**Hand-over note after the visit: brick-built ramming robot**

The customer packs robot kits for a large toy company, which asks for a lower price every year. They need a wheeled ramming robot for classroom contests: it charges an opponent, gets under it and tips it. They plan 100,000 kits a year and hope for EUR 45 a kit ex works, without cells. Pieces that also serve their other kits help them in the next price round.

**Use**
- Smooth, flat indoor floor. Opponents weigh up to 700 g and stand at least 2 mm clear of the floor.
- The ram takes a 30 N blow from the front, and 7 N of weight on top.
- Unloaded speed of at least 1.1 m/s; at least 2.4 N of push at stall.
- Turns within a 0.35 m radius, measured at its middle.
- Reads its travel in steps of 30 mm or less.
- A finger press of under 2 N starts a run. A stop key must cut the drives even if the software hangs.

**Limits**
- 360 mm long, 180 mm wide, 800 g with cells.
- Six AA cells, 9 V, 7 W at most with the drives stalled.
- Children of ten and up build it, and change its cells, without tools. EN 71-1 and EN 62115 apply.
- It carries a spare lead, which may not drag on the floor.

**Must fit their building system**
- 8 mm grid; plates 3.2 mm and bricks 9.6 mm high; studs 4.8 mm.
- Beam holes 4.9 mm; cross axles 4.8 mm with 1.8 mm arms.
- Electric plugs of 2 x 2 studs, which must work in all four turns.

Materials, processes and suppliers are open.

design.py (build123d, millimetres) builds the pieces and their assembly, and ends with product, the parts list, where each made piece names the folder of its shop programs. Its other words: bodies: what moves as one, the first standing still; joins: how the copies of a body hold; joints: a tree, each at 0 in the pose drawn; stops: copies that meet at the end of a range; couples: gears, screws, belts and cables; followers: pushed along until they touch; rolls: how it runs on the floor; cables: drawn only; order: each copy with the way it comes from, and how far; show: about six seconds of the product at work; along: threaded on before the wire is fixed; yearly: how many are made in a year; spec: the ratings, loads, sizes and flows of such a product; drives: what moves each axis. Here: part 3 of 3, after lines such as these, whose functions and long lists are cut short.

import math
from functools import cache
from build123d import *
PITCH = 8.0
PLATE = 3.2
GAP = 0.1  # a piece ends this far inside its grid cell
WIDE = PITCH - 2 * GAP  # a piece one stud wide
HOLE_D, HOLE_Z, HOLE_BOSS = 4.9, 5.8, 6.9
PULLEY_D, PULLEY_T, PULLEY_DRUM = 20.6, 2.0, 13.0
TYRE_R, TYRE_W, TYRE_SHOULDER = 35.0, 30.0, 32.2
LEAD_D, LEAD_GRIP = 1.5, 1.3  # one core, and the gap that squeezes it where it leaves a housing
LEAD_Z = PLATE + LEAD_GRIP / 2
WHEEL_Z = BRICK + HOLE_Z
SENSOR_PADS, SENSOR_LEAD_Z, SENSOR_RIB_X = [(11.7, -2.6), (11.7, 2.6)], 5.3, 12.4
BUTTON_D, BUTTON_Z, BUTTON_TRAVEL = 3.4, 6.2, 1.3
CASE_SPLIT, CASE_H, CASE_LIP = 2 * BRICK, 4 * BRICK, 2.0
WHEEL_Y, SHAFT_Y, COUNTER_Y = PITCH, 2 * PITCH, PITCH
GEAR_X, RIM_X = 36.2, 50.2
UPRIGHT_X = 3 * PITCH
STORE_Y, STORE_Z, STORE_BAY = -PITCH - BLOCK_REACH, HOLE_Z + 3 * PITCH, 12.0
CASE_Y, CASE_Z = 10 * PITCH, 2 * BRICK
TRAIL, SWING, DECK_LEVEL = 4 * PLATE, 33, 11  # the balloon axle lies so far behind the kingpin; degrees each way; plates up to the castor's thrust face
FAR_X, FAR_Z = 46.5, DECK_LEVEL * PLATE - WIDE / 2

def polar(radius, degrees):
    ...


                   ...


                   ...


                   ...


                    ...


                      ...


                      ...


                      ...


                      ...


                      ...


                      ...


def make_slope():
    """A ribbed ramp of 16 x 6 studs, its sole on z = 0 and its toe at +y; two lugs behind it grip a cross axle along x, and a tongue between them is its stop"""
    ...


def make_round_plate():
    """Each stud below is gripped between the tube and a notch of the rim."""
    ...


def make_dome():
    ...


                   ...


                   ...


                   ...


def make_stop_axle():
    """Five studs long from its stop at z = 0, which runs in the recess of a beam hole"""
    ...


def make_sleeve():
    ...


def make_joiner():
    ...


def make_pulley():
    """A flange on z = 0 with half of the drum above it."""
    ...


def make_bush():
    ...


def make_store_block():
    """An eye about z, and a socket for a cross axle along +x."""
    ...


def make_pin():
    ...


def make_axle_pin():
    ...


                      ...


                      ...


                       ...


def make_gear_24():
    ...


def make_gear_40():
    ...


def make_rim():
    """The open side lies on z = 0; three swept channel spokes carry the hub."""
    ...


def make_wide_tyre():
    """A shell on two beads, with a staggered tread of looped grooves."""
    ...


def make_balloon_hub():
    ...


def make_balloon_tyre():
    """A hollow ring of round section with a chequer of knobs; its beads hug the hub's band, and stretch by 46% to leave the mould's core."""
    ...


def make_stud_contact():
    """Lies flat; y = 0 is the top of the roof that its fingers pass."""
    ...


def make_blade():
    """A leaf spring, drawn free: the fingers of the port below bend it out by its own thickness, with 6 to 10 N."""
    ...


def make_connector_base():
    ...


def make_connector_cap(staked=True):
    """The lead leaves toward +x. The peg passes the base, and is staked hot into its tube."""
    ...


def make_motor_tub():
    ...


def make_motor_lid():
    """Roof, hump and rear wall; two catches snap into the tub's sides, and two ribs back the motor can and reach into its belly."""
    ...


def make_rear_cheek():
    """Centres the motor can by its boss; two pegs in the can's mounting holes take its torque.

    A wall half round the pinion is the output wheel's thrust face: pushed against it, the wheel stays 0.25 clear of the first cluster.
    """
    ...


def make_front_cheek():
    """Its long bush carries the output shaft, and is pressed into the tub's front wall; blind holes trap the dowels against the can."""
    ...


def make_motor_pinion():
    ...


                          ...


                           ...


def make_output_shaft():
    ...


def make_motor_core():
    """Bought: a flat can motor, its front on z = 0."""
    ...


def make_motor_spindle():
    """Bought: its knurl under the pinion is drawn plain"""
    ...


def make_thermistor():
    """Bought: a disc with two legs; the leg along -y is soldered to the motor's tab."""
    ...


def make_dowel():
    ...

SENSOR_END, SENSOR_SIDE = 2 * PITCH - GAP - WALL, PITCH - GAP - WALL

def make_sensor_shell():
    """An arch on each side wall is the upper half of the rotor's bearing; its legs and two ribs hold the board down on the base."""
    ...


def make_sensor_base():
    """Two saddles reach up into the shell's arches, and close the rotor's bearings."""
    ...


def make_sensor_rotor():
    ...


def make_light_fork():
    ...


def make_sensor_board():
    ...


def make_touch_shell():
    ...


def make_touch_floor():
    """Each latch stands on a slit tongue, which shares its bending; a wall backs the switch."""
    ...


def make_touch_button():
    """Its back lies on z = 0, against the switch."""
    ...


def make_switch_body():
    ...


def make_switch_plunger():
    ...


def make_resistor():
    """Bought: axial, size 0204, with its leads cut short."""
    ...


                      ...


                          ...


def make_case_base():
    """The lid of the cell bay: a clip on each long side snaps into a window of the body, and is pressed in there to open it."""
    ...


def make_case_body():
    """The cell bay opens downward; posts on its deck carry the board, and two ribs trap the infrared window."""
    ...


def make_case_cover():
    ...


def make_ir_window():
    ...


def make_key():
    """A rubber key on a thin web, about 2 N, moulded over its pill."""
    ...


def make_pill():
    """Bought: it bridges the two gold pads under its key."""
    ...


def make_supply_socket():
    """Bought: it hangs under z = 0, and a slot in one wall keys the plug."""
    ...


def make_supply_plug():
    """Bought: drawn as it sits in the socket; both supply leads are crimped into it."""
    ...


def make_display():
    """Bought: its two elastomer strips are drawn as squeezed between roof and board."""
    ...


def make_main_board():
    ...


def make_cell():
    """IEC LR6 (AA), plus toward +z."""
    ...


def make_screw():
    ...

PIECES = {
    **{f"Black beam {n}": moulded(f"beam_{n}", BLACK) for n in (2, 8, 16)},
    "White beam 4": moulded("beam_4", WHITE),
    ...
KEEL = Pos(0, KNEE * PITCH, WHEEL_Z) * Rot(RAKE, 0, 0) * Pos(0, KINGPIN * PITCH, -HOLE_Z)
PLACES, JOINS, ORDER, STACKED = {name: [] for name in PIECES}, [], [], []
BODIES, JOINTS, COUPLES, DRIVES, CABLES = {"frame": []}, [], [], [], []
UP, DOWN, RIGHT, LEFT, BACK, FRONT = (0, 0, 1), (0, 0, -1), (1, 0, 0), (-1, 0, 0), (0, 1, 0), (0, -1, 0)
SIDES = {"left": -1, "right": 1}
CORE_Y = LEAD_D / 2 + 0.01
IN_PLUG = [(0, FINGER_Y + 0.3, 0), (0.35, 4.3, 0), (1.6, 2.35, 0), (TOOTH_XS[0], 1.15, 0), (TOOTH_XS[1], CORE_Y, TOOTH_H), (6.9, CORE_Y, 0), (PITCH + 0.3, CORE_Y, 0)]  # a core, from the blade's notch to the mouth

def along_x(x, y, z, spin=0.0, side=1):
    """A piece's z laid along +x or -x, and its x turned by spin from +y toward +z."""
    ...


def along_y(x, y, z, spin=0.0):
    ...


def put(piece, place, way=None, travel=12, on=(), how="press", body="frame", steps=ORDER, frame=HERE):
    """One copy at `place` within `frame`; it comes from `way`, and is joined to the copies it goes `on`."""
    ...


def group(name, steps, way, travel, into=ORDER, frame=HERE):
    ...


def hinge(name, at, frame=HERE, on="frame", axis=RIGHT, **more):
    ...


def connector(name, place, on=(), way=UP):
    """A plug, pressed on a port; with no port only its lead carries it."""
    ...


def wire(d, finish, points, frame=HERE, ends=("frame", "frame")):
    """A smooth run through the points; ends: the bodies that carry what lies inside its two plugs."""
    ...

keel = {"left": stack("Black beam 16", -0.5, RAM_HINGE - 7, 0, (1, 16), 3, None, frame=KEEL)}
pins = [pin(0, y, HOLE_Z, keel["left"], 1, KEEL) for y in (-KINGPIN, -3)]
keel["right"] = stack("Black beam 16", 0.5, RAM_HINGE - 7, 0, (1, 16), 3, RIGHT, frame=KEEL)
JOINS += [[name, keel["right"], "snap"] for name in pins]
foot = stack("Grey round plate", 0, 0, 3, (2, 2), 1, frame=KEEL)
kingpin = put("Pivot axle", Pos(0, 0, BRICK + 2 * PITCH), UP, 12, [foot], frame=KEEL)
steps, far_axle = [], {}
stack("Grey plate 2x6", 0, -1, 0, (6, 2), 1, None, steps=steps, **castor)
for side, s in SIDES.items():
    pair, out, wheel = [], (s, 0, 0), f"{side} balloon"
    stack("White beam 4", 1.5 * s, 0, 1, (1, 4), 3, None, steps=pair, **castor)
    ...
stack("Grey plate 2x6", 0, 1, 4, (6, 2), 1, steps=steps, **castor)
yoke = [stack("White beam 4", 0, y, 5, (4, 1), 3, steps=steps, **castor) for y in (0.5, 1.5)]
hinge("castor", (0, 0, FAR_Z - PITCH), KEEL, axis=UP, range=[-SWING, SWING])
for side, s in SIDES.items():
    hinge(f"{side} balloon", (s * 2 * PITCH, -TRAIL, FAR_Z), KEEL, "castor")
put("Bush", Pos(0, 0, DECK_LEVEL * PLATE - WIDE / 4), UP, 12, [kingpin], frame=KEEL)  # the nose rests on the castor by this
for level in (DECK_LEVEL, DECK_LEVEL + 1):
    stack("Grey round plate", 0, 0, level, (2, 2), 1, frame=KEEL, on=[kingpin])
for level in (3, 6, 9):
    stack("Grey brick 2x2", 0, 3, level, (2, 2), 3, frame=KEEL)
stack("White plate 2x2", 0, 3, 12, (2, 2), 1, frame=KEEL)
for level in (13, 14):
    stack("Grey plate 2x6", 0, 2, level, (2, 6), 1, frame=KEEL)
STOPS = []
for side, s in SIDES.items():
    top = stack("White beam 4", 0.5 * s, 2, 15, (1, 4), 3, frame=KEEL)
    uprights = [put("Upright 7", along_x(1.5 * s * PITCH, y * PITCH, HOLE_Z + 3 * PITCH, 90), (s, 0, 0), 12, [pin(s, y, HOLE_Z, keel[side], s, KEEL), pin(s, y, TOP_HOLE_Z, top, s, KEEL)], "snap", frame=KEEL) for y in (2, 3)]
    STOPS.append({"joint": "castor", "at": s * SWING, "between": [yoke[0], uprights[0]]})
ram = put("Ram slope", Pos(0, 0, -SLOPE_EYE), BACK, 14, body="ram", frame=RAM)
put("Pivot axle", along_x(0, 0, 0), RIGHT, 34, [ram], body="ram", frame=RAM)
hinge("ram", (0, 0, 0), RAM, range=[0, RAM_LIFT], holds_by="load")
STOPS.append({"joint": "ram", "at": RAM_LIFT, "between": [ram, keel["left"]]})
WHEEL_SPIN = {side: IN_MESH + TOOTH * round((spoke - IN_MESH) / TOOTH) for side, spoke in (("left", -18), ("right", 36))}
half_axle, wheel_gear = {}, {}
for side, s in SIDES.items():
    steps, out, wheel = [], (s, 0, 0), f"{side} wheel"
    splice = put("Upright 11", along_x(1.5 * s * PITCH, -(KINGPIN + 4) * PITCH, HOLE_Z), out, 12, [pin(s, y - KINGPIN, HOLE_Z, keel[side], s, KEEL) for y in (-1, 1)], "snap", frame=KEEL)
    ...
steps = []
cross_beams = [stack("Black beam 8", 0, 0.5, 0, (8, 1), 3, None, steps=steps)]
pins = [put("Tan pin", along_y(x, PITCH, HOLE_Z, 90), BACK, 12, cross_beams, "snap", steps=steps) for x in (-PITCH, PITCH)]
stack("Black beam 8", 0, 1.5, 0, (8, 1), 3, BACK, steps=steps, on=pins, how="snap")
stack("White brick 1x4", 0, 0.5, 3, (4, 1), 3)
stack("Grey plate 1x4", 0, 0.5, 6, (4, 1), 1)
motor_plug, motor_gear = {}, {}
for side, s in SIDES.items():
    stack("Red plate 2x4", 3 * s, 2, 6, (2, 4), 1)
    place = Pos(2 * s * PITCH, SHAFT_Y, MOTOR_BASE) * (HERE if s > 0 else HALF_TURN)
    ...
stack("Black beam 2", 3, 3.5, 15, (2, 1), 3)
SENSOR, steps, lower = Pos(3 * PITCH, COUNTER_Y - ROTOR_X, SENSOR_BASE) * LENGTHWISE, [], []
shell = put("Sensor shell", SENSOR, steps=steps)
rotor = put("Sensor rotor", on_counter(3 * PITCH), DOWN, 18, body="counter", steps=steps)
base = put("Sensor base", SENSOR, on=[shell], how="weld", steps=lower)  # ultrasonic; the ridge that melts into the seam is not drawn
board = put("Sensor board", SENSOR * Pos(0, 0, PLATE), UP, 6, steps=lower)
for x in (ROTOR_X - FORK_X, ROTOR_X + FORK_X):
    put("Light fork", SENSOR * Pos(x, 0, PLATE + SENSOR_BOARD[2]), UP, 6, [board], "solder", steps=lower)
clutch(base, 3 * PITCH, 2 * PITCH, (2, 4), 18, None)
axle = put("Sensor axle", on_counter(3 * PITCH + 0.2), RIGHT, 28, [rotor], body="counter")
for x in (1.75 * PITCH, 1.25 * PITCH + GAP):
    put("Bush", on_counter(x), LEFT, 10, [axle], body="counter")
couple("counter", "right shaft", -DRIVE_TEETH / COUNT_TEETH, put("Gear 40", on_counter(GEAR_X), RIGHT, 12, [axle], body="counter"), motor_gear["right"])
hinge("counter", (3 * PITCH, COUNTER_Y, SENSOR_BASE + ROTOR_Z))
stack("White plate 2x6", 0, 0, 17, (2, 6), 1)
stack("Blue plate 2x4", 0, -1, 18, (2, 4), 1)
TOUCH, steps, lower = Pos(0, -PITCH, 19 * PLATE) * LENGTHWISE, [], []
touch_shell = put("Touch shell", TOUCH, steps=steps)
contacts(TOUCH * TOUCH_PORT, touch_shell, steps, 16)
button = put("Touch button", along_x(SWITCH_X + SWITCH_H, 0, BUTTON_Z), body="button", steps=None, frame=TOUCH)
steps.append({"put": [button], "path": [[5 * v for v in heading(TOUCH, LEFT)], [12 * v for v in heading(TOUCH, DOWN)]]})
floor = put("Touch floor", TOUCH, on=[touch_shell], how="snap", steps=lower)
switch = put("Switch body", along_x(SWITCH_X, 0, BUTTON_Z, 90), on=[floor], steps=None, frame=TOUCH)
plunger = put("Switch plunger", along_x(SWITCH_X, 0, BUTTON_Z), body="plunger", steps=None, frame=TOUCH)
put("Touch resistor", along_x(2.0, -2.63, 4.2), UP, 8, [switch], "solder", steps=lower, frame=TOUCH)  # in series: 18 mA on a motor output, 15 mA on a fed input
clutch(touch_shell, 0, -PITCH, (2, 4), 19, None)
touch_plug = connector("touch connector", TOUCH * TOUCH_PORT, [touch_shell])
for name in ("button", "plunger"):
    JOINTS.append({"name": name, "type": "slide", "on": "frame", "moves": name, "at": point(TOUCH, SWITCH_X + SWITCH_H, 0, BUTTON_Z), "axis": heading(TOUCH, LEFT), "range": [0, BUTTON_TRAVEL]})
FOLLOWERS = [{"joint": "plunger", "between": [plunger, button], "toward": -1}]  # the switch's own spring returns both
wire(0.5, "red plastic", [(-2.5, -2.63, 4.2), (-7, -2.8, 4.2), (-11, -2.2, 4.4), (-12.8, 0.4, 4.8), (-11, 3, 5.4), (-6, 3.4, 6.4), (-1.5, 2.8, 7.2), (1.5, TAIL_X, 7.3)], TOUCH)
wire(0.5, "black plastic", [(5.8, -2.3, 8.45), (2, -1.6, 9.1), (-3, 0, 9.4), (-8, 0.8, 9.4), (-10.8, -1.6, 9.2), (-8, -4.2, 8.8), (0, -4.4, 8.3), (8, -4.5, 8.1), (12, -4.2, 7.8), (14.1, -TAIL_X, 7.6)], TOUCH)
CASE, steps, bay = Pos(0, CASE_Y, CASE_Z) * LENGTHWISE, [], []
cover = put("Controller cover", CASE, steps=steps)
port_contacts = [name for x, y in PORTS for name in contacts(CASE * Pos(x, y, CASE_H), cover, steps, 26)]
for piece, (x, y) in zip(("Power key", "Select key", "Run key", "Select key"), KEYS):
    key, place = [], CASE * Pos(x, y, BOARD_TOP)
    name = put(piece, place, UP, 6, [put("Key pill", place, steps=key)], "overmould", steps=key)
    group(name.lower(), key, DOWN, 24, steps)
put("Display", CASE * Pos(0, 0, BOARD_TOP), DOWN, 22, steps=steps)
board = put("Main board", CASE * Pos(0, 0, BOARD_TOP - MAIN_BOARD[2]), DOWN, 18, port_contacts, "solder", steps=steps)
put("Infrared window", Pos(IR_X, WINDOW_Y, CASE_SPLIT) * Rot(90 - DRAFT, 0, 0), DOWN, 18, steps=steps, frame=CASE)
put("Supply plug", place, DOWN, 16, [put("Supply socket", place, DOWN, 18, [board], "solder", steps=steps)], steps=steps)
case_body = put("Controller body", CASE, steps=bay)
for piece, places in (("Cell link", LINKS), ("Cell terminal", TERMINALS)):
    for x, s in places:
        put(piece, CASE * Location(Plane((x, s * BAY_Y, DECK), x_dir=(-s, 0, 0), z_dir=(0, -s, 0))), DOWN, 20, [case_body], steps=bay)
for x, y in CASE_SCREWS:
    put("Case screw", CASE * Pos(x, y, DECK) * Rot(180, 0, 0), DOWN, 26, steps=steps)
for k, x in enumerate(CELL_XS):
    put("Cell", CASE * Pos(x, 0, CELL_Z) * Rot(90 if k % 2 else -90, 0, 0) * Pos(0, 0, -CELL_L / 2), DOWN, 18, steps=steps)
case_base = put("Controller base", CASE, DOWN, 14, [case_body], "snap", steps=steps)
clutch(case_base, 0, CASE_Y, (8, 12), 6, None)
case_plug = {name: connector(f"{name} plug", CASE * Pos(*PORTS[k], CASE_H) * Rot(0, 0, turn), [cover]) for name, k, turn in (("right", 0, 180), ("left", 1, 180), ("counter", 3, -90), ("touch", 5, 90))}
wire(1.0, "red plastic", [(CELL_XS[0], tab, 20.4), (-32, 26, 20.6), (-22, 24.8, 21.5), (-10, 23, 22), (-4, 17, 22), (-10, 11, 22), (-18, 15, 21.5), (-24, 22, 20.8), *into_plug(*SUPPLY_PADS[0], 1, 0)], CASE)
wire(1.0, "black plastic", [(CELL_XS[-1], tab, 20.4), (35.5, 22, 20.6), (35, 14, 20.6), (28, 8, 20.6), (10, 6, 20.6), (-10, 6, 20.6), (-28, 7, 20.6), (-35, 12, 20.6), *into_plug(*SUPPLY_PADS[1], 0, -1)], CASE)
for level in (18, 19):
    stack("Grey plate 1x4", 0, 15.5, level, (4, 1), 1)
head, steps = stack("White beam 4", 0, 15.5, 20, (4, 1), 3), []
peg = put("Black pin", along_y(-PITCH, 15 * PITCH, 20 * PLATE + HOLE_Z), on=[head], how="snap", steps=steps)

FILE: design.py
put("Blue sleeve", along_y(-PITCH, 14.5 * PITCH, 20 * PLATE + HOLE_Z), FRONT, 10, [peg], "snap", steps=steps)
group("blue peg", steps, FRONT, 9)

# Cable store
steps = []
axle = put("Store axle", along_x(0, STORE_Y, STORE_Z), body="store", steps=steps)
for k, s in enumerate(SIDES.values()):
    for x, facing in ((PITCH / 2 - GAP, s), (PITCH / 2 + STORE_BAY + 2 * PULLEY_T - GAP, -s)):
        put("Pulley", along_x(s * x, STORE_Y, STORE_Z, 0, facing), (s, 0, 0), 32, [axle], body="store", steps=steps)
    put("Store block", along_x(s * UPRIGHT_X, STORE_Y, STORE_Z), (s, 0, 0), 14, [f"Axle pin-{k + 1}"], steps=steps)
group("cable store", steps, FRONT, 12)
hinge("store", (0, STORE_Y, STORE_Z))  # it turns all round only while it is wound; after that its leads hold it

# The two ends of the spare lead
loose = lambda at, exit, top: Location(Plane(at, x_dir=Vector(exit) - Vector(top).normalized() * Vector(exit).dot(Vector(top).normalized()), z_dir=top))
upper_plug = connector("upper spare connector", loose((-18.8, -4, 70.2), (0.13, 0, -1), (0.68, 0.73, 0.09)), way=DOWN)
lower_plug = connector("lower spare connector", loose((42.8, -11, 2.9), (-0.28, 0, 0.96), BACK), way=DOWN)

tyres = {}
for side, s in SIDES.items():
    out, wheel, steps = (s, 0, 0), f"{side} wheel", []
    on_axle = lambda x, facing=1: along_x(s * x, WHEEL_Y, WHEEL_Z, WHEEL_SPIN[side], facing)
    put("Blue sleeve", on_axle(GEAR_X + WIDE + 0.05), out, 18, body=wheel)
    joiner = put("Axle joiner", on_axle(7 * PITCH + GAP), out, 12, [half_axle[side]], body=wheel)
    axle = put("Wheel axle", on_axle(8.5 * PITCH), out, 12, [joiner], body=wheel)
    rim = put("Rim", on_axle(RIM_X, s), on=[axle], body=wheel, steps=steps)
    tyres[wheel] = put("Wide tyre", on_axle(RIM_X + TYRE_W / 2), out, 34, [rim], body=wheel, steps=steps)
    group(wheel, steps, out, 34)
    wheel, steps = f"{side} balloon", []
    hub = put("Balloon hub", along_x(s * FAR_X, -TRAIL, FAR_Z, 0, s), on=[far_axle[side]], body=wheel, steps=steps, frame=KEEL)
    tyres[wheel] = put("Balloon tyre", along_x(s * FAR_X, -TRAIL, FAR_Z, -90), out, 38, [hub], body=wheel, steps=steps, frame=KEEL)
    group(wheel, steps, out, 24)

# ======== Leads


def wound(*stations):
    """Points round the cable store through stations of (x, radius, turns); the lead runs down at the back, where turns is whole."""
    points = []
    for a, b in zip(stations, stations[1:]):
        count = max(round((b[2] - a[2]) * 8), 1)
        for k in range(bool(points), count + 1):
            x, r, turns = (u + (v - u) * k / count for u, v in zip(a, b))
            y, z = polar(r, -360 * turns)
            points.append((x, STORE_Y + y, STORE_Z + z))
    return points


def twin(start, points, end, **more):
    """A flat two-core lead between two ends, each of which gives the points of both cores."""
    cores = [list(core) for core in start]
    across = (cores[1][-1] - cores[0][-1]).normalized()
    run = [(cores[0][-1] + cores[1][-1]) / 2, *map(Vector, points), (end[0][-1] + end[1][-1]) / 2]
    for before, here, after in zip(run, run[1:], run[2:]):
        way = (after - before).normalized()
        flat = Vector(RIGHT) * math.copysign(1, across.X) - way * way.X * math.copysign(1, across.X)
        across = (across - way * across.dot(way) + flat * 1.5).normalized()
        for core, side in zip(cores, (-1, 1)):
            core.append(here + across * side * CORE_Y)
    for core, tail in zip(cores, end if across.dot(end[1][-1] - end[0][-1]) > 0 else end[::-1]):
        wire(LEAD_D, "black rubber", core + tail[::-1], **more)


def plug_end(place):
    return [[(place * Pos(x, side * y, LEAD_Z + z)).position for x, y, z in IN_PLUG] for side in (-1, 1)]


LAYERS = [PULLEY_DRUM / 2 + (k + 0.5) * (LEAD_D + 0.04) for k in range(3)]
BAY_IN, BAY_OUT = PITCH / 2 + PULLEY_T + LEAD_D + 0.1, PITCH / 2 + PULLEY_T + STORE_BAY - LEAD_D - 0.3
PLUG_Z = CASE_Z + CASE_H + LEAD_Z
out_of_motor = lambda s: [(s * 14, 16, 52.4), (s * 12.2, 16, 54), (s * 11.3, 16, 56.6)]
sensor_end = [[(SENSOR * Pos(u, math.copysign(v, y), SENSOR_LEAD_Z)).position for u, v in ((x, abs(y)), (SENSOR_END, CORE_Y), (2 * PITCH + 1, CORE_Y))] for x, y in SENSOR_PADS]
twin(plug_end(motor_plug["right"]), [*out_of_motor(1), (11.2, 17.5, 59.8), (11.4, 22, 61.4), (13, 32, PLUG_Z), (15.8, 43, PLUG_Z)], plug_end(case_plug["right"]))
twin(plug_end(motor_plug["left"]),
     [*out_of_motor(-1), (-11.2, 14.5, 59.8), (-11.2, 10, 61), (-11.2, 3, 59.6), (-11, -2.5, 55), (-10.6, -6, 46), *wound((-9, LAYERS[2], 0), (-BAY_IN, LAYERS[2], 0.25), (-BAY_OUT, LAYERS[2], 3.3), (-14.6, LAYERS[2] + 0.6, 3.75)),
      (-13.4, -11, 43.5), (-12, -6.5, 51), (-11.4, -3.5, 57.5), (-11.2, 3, 62), (-10, 16, 63.6), (-4, 31, 62.6), (-0.3, 43, PLUG_Z)], plug_end(case_plug["left"]))
twin(plug_end(touch_plug),
     [(11, 0, 76.8), (13.4, 0, 73.5), (14, 0, 67), (14.2, -1, 61), (14.2, -4, 55.5), (13, -7, 46), *wound((13, LAYERS[2], 0), (14.5, LAYERS[2], 0.25), (11.6, LAYERS[2], 0.5), (11.4, LAYERS[2] + 0.5, 0.625)),
      (11.6, -19, 44.5), (11.4, -9, 50.5), (10.4, -1, 57.5), (10, 8, 61.8), (8, 18, 63.6), (4, 29, 65.6), (-6, 38, 66), (-19, 44, 64), (-31, 50, 61.5), (-37, 60, 58), (-38, 76, 56), (-38, 92, 58), (-35.5, 101, 60.8), (-29, 104, PLUG_Z)], plug_end(case_plug["touch"]))
twin(sensor_end, [(24.6, 38, 62.6), (29, 47, 62), (36, 58, 59), (38, 76, 56), (38, 92, 58), (35.5, 101, 60.8), (29, 104, PLUG_Z)], plug_end(case_plug["counter"]))
twin(plug_end(upper_plug),
     [(-14, -3.2, 58), (-13.8, -4, 51), (-13.4, -8, 41), *wound((-12, LAYERS[1], 0), (-BAY_IN, LAYERS[0], 0.5), (-BAY_OUT, LAYERS[0], 3.25), (-BAY_OUT, LAYERS[1], 3.75), (-9, LAYERS[1], 6.5), (-8.6, 11.2, 7),
                                                               (-4.9, 12, 7.25), (-1, 11.4, 7.375), (1.4, 9.6, 7.5), (1.9, 8.2, 7.75), (-1.4, 6.4, 8), (-1.6, 6.2, 8.25), (1.8, 7.6, 8.625), (2, 10.6, 8.875), (4.9, 11.8, 9.125),
                                                               (8.4, 10.4, 9.375), (BAY_IN, LAYERS[0], 9.75), (BAY_OUT, LAYERS[0], 12.5), (BAY_OUT, LAYERS[1], 13), (BAY_IN, LAYERS[1], 15.75), (BAY_IN + 0.4, LAYERS[2], 16.25), (9.6, LAYERS[2] + 1.4, 16.5), (10.4, LAYERS[2] + 2.2, 16.625)),
      (11.4, -20, 46), (12.4, -10, 52), (13.4, -1, 57), (13.6, 8, 59.6), (13.6, 20, 63.2), (14.4, 32, 65.5), (21, 39, 66), (31, 40, 64), (38, 37, 55), (41.5, 30, 43), (42.5, 20, 37.8), (45, 7, 35.6), (43.5, -2.5, 34.4), (41, -7, 28.5), (40.4, -7.2, 20), (40.2, -7, 14)],
     plug_end(lower_plug), ends=("upper spare connector", "lower spare connector"))


def copies(piece, shape):
    return [place * shape for place in PLACES[piece]]


if __name__ == "__main__":
    assembly = Compound(children=[
        *copies("Black beam 2", make_beam_2()),  # Black beam 2
        *copies("Black beam 8", make_beam_8()),  # Black beam 8
        *copies("Black beam 16", make_beam_16()),  # Black beam 16
        *copies("White beam 4", make_beam_4()),  # White beam 4
        *copies("White brick 1x4", make_brick_1x4()),  # White brick 1x4
        *copies("Grey brick 2x2", make_brick_2x2()),  # Grey brick 2x2
        *copies("Grey plate 1x4", make_plate_1x4()),  # Grey plate 1x4
        *copies("White plate 2x2", make_plate_2x2()),  # White plate 2x2
        *copies("Red plate 2x4", make_plate_2x4()),  # Red plate 2x4
        *copies("Blue plate 2x4", make_plate_2x4()),  # Blue plate 2x4
        *copies("White plate 2x6", make_plate_2x6()),  # White plate 2x6
        *copies("Grey plate 2x6", make_plate_2x6()),  # Grey plate 2x6
        *copies("Ram slope", make_slope()),  # Ram slope
        *copies("Purple round plate", make_round_plate()),  # Purple round plate
        *copies("Grey round plate", make_round_plate()),  # Grey round plate
        *copies("Yellow dome", make_dome()),  # Yellow dome
        *copies("Upright 3", make_upright_3()),  # Upright 3
        *copies("Upright 7", make_upright_7()),  # Upright 7
        *copies("Upright 11", make_upright_11()),  # Upright 11
        *copies("Black pin", make_pin()),  # Black pin
        *copies("Tan pin", make_pin()),  # Tan pin
        *copies("Axle pin", make_axle_pin()),  # Axle pin
        *copies("Stop axle", make_stop_axle()),  # Stop axle
        *copies("Wheel axle", make_axle_3()),  # Wheel axle
        *copies("Grey axle", make_axle_3()),  # Grey axle
        *copies("Sensor axle", make_axle_4()),  # Sensor axle
        *copies("Pivot axle", make_axle_4()),  # Pivot axle
        *copies("Store axle", make_axle_8()),  # Store axle
        *copies("Bush", make_bush()),  # Bush
        *copies("Blue sleeve", make_sleeve()),  # Blue sleeve
        *copies("Axle joiner", make_joiner()),  # Axle joiner
        *copies("Store block", make_store_block()),  # Store block
        *copies("Pulley", make_pulley()),  # Pulley
        *copies("Gear 24", make_gear_24()),  # Gear 24
        *copies("Gear 40", make_gear_40()),  # Gear 40
        *copies("Rim", make_rim()),  # Rim
        *copies("Wide tyre", make_wide_tyre()),  # Wide tyre
        *copies("Balloon hub", make_balloon_hub()),  # Balloon hub
        *copies("Balloon tyre", make_balloon_tyre()),  # Balloon tyre
        *copies("Connector base", make_connector_base()),  # Connector base
        *copies("Connector cap", make_connector_cap()),  # Connector cap
        *copies("Connector blade", make_blade()),  # Connector blade
        *copies("Stud contact", make_stud_contact()),  # Stud contact
        *copies("Motor tub", make_motor_tub()),  # Motor tub
        *copies("Motor lid", make_motor_lid()),  # Motor lid
        *copies("Rear cheek", make_rear_cheek()),  # Rear cheek
        *copies("Front cheek", make_front_cheek()),  # Front cheek
        *copies("Motor pinion", make_motor_pinion()),  # Motor pinion
        *copies("First cluster gear", make_first_cluster()),  # First cluster gear
        *copies("Second cluster gear", make_second_cluster()),  # Second cluster gear
        *copies("Output shaft", make_output_shaft()),  # Output shaft
        *copies("Motor core", make_motor_core()),  # Motor core
        *copies("Motor spindle", make_motor_spindle()),  # Motor spindle
        *copies("Thermistor", make_thermistor()),  # Thermistor
        *copies("Dowel", make_dowel()),  # Dowel
        *copies("Sensor shell", make_sensor_shell()),  # Sensor shell
        *copies("Sensor base", make_sensor_base()),  # Sensor base
        *copies("Sensor rotor", make_sensor_rotor()),  # Sensor rotor
        *copies("Sensor board", make_sensor_board()),  # Sensor board
        *copies("Light fork", make_light_fork()),  # Light fork
        *copies("Touch shell", make_touch_shell()),  # Touch shell
        *copies("Touch floor", make_touch_floor()),  # Touch floor
        *copies("Touch button", make_touch_button()),  # Touch button
        *copies("Switch body", make_switch_body()),  # Switch body
        *copies("Switch plunger", make_switch_plunger()),  # Switch plunger
        *copies("Touch resistor", make_resistor()),  # Touch resistor
        *copies("Controller base", make_case_base()),  # Controller base
        *copies("Controller body", make_case_body()),  # Controller body
        *copies("Controller cover", make_case_cover()),  # Controller cover
        *copies("Infrared window", make_ir_window()),  # Infrared window
        *copies("Power key", make_key()),  # Power key
        *copies("Run key", make_key()),  # Run key
        *copies("Select key", make_key()),  # Select key
        *copies("Key pill", make_pill()),  # Key pill
        *copies("Display", make_display()),  # Display
        *copies("Main board", make_main_board()),  # Main board
        *copies("Supply socket", make_supply_socket()),  # Supply socket
        *copies("Supply plug", make_supply_plug()),  # Supply plug
        *copies("Cell link", make_cell_link()),  # Cell link
        *copies("Cell terminal", make_cell_terminal()),  # Cell terminal
        *copies("Cell", make_cell()),  # Cell
        *copies("Case screw", make_screw()),  # Case screw
    ])

product = {
    "name": "LEGO wheeled ramming robot",
    "yearly": 100000,
    "pieces": PIECES,
    "bodies": BODIES,
    "joins": JOINS,
    "joints": JOINTS,
    "stops": STOPS,
    "couples": COUPLES,
    "followers": FOLLOWERS,
    "drives": DRIVES,
    "rolls": {"along": [0, 1, 0], "wheels": [[wheel, tyre] for wheel, tyre in tyres.items()]},
    # Supply: six AA cells, 9 V, 0.8 A with both motors stalled, through a keyed plug, a reverse diode, a 1.1 A resettable fuse and the power transistor.
    # Rail 9 V: three bridges, each limited to 0.74 A (a stalled motor draws 0.36 A), and the rotation sensor (7 mA). Rail 5 V, 30 mA: microcontroller, display, infrared link.
    # Output B: left motor, by the lead that passes the left bay. Output C: right motor, by the short lead. Output A is free. A bridge brakes its motor by shorting it.
    # Input 1: touch sensor, by the lead that passes the right bay. Input 3: rotation sensor, by its fixed lead. Input 2 is free.
    # The green key latches the power transistor on. The red key is the stop: it drops that latch itself, without the microcontroller, and so cuts both drives.
    # The spare lead fills the store, and both its connectors are free.
    "cables": CABLES,
    "order": ORDER,
    "show": [
        {"move": {"button": BUTTON_TRAVEL}, "seconds": 0.2},
        {"move": {"button": 0}, "seconds": 0.2},
        {"move": {"roll": -120, "castor": 20}, "seconds": 1.0},
        {"move": {"roll": -40, "castor": 0}, "seconds": 0.4},
        {"move": {"roll": 420}, "seconds": 1.2},
        {"move": {"roll": 300, "castor": -20}, "seconds": 0.8},
        {"move": {"roll": 460, "castor": 0}, "seconds": 0.8},
        {"move": {"roll": 0}, "seconds": 1.6},
    ],
    "spec": {
        "grams": 700,
        "volts": 9,
        "watts": 7,
        # Estimates: the blow as the wedge runs under a robot of its own mass, and that robot's weight
        "loads": [{"on": "Ram slope-1", "newtons": 30, "way": [0, -1, 0]}, {"on": "Ram slope-1", "newtons": 7, "way": [0, 0, -1]}],
    },
}
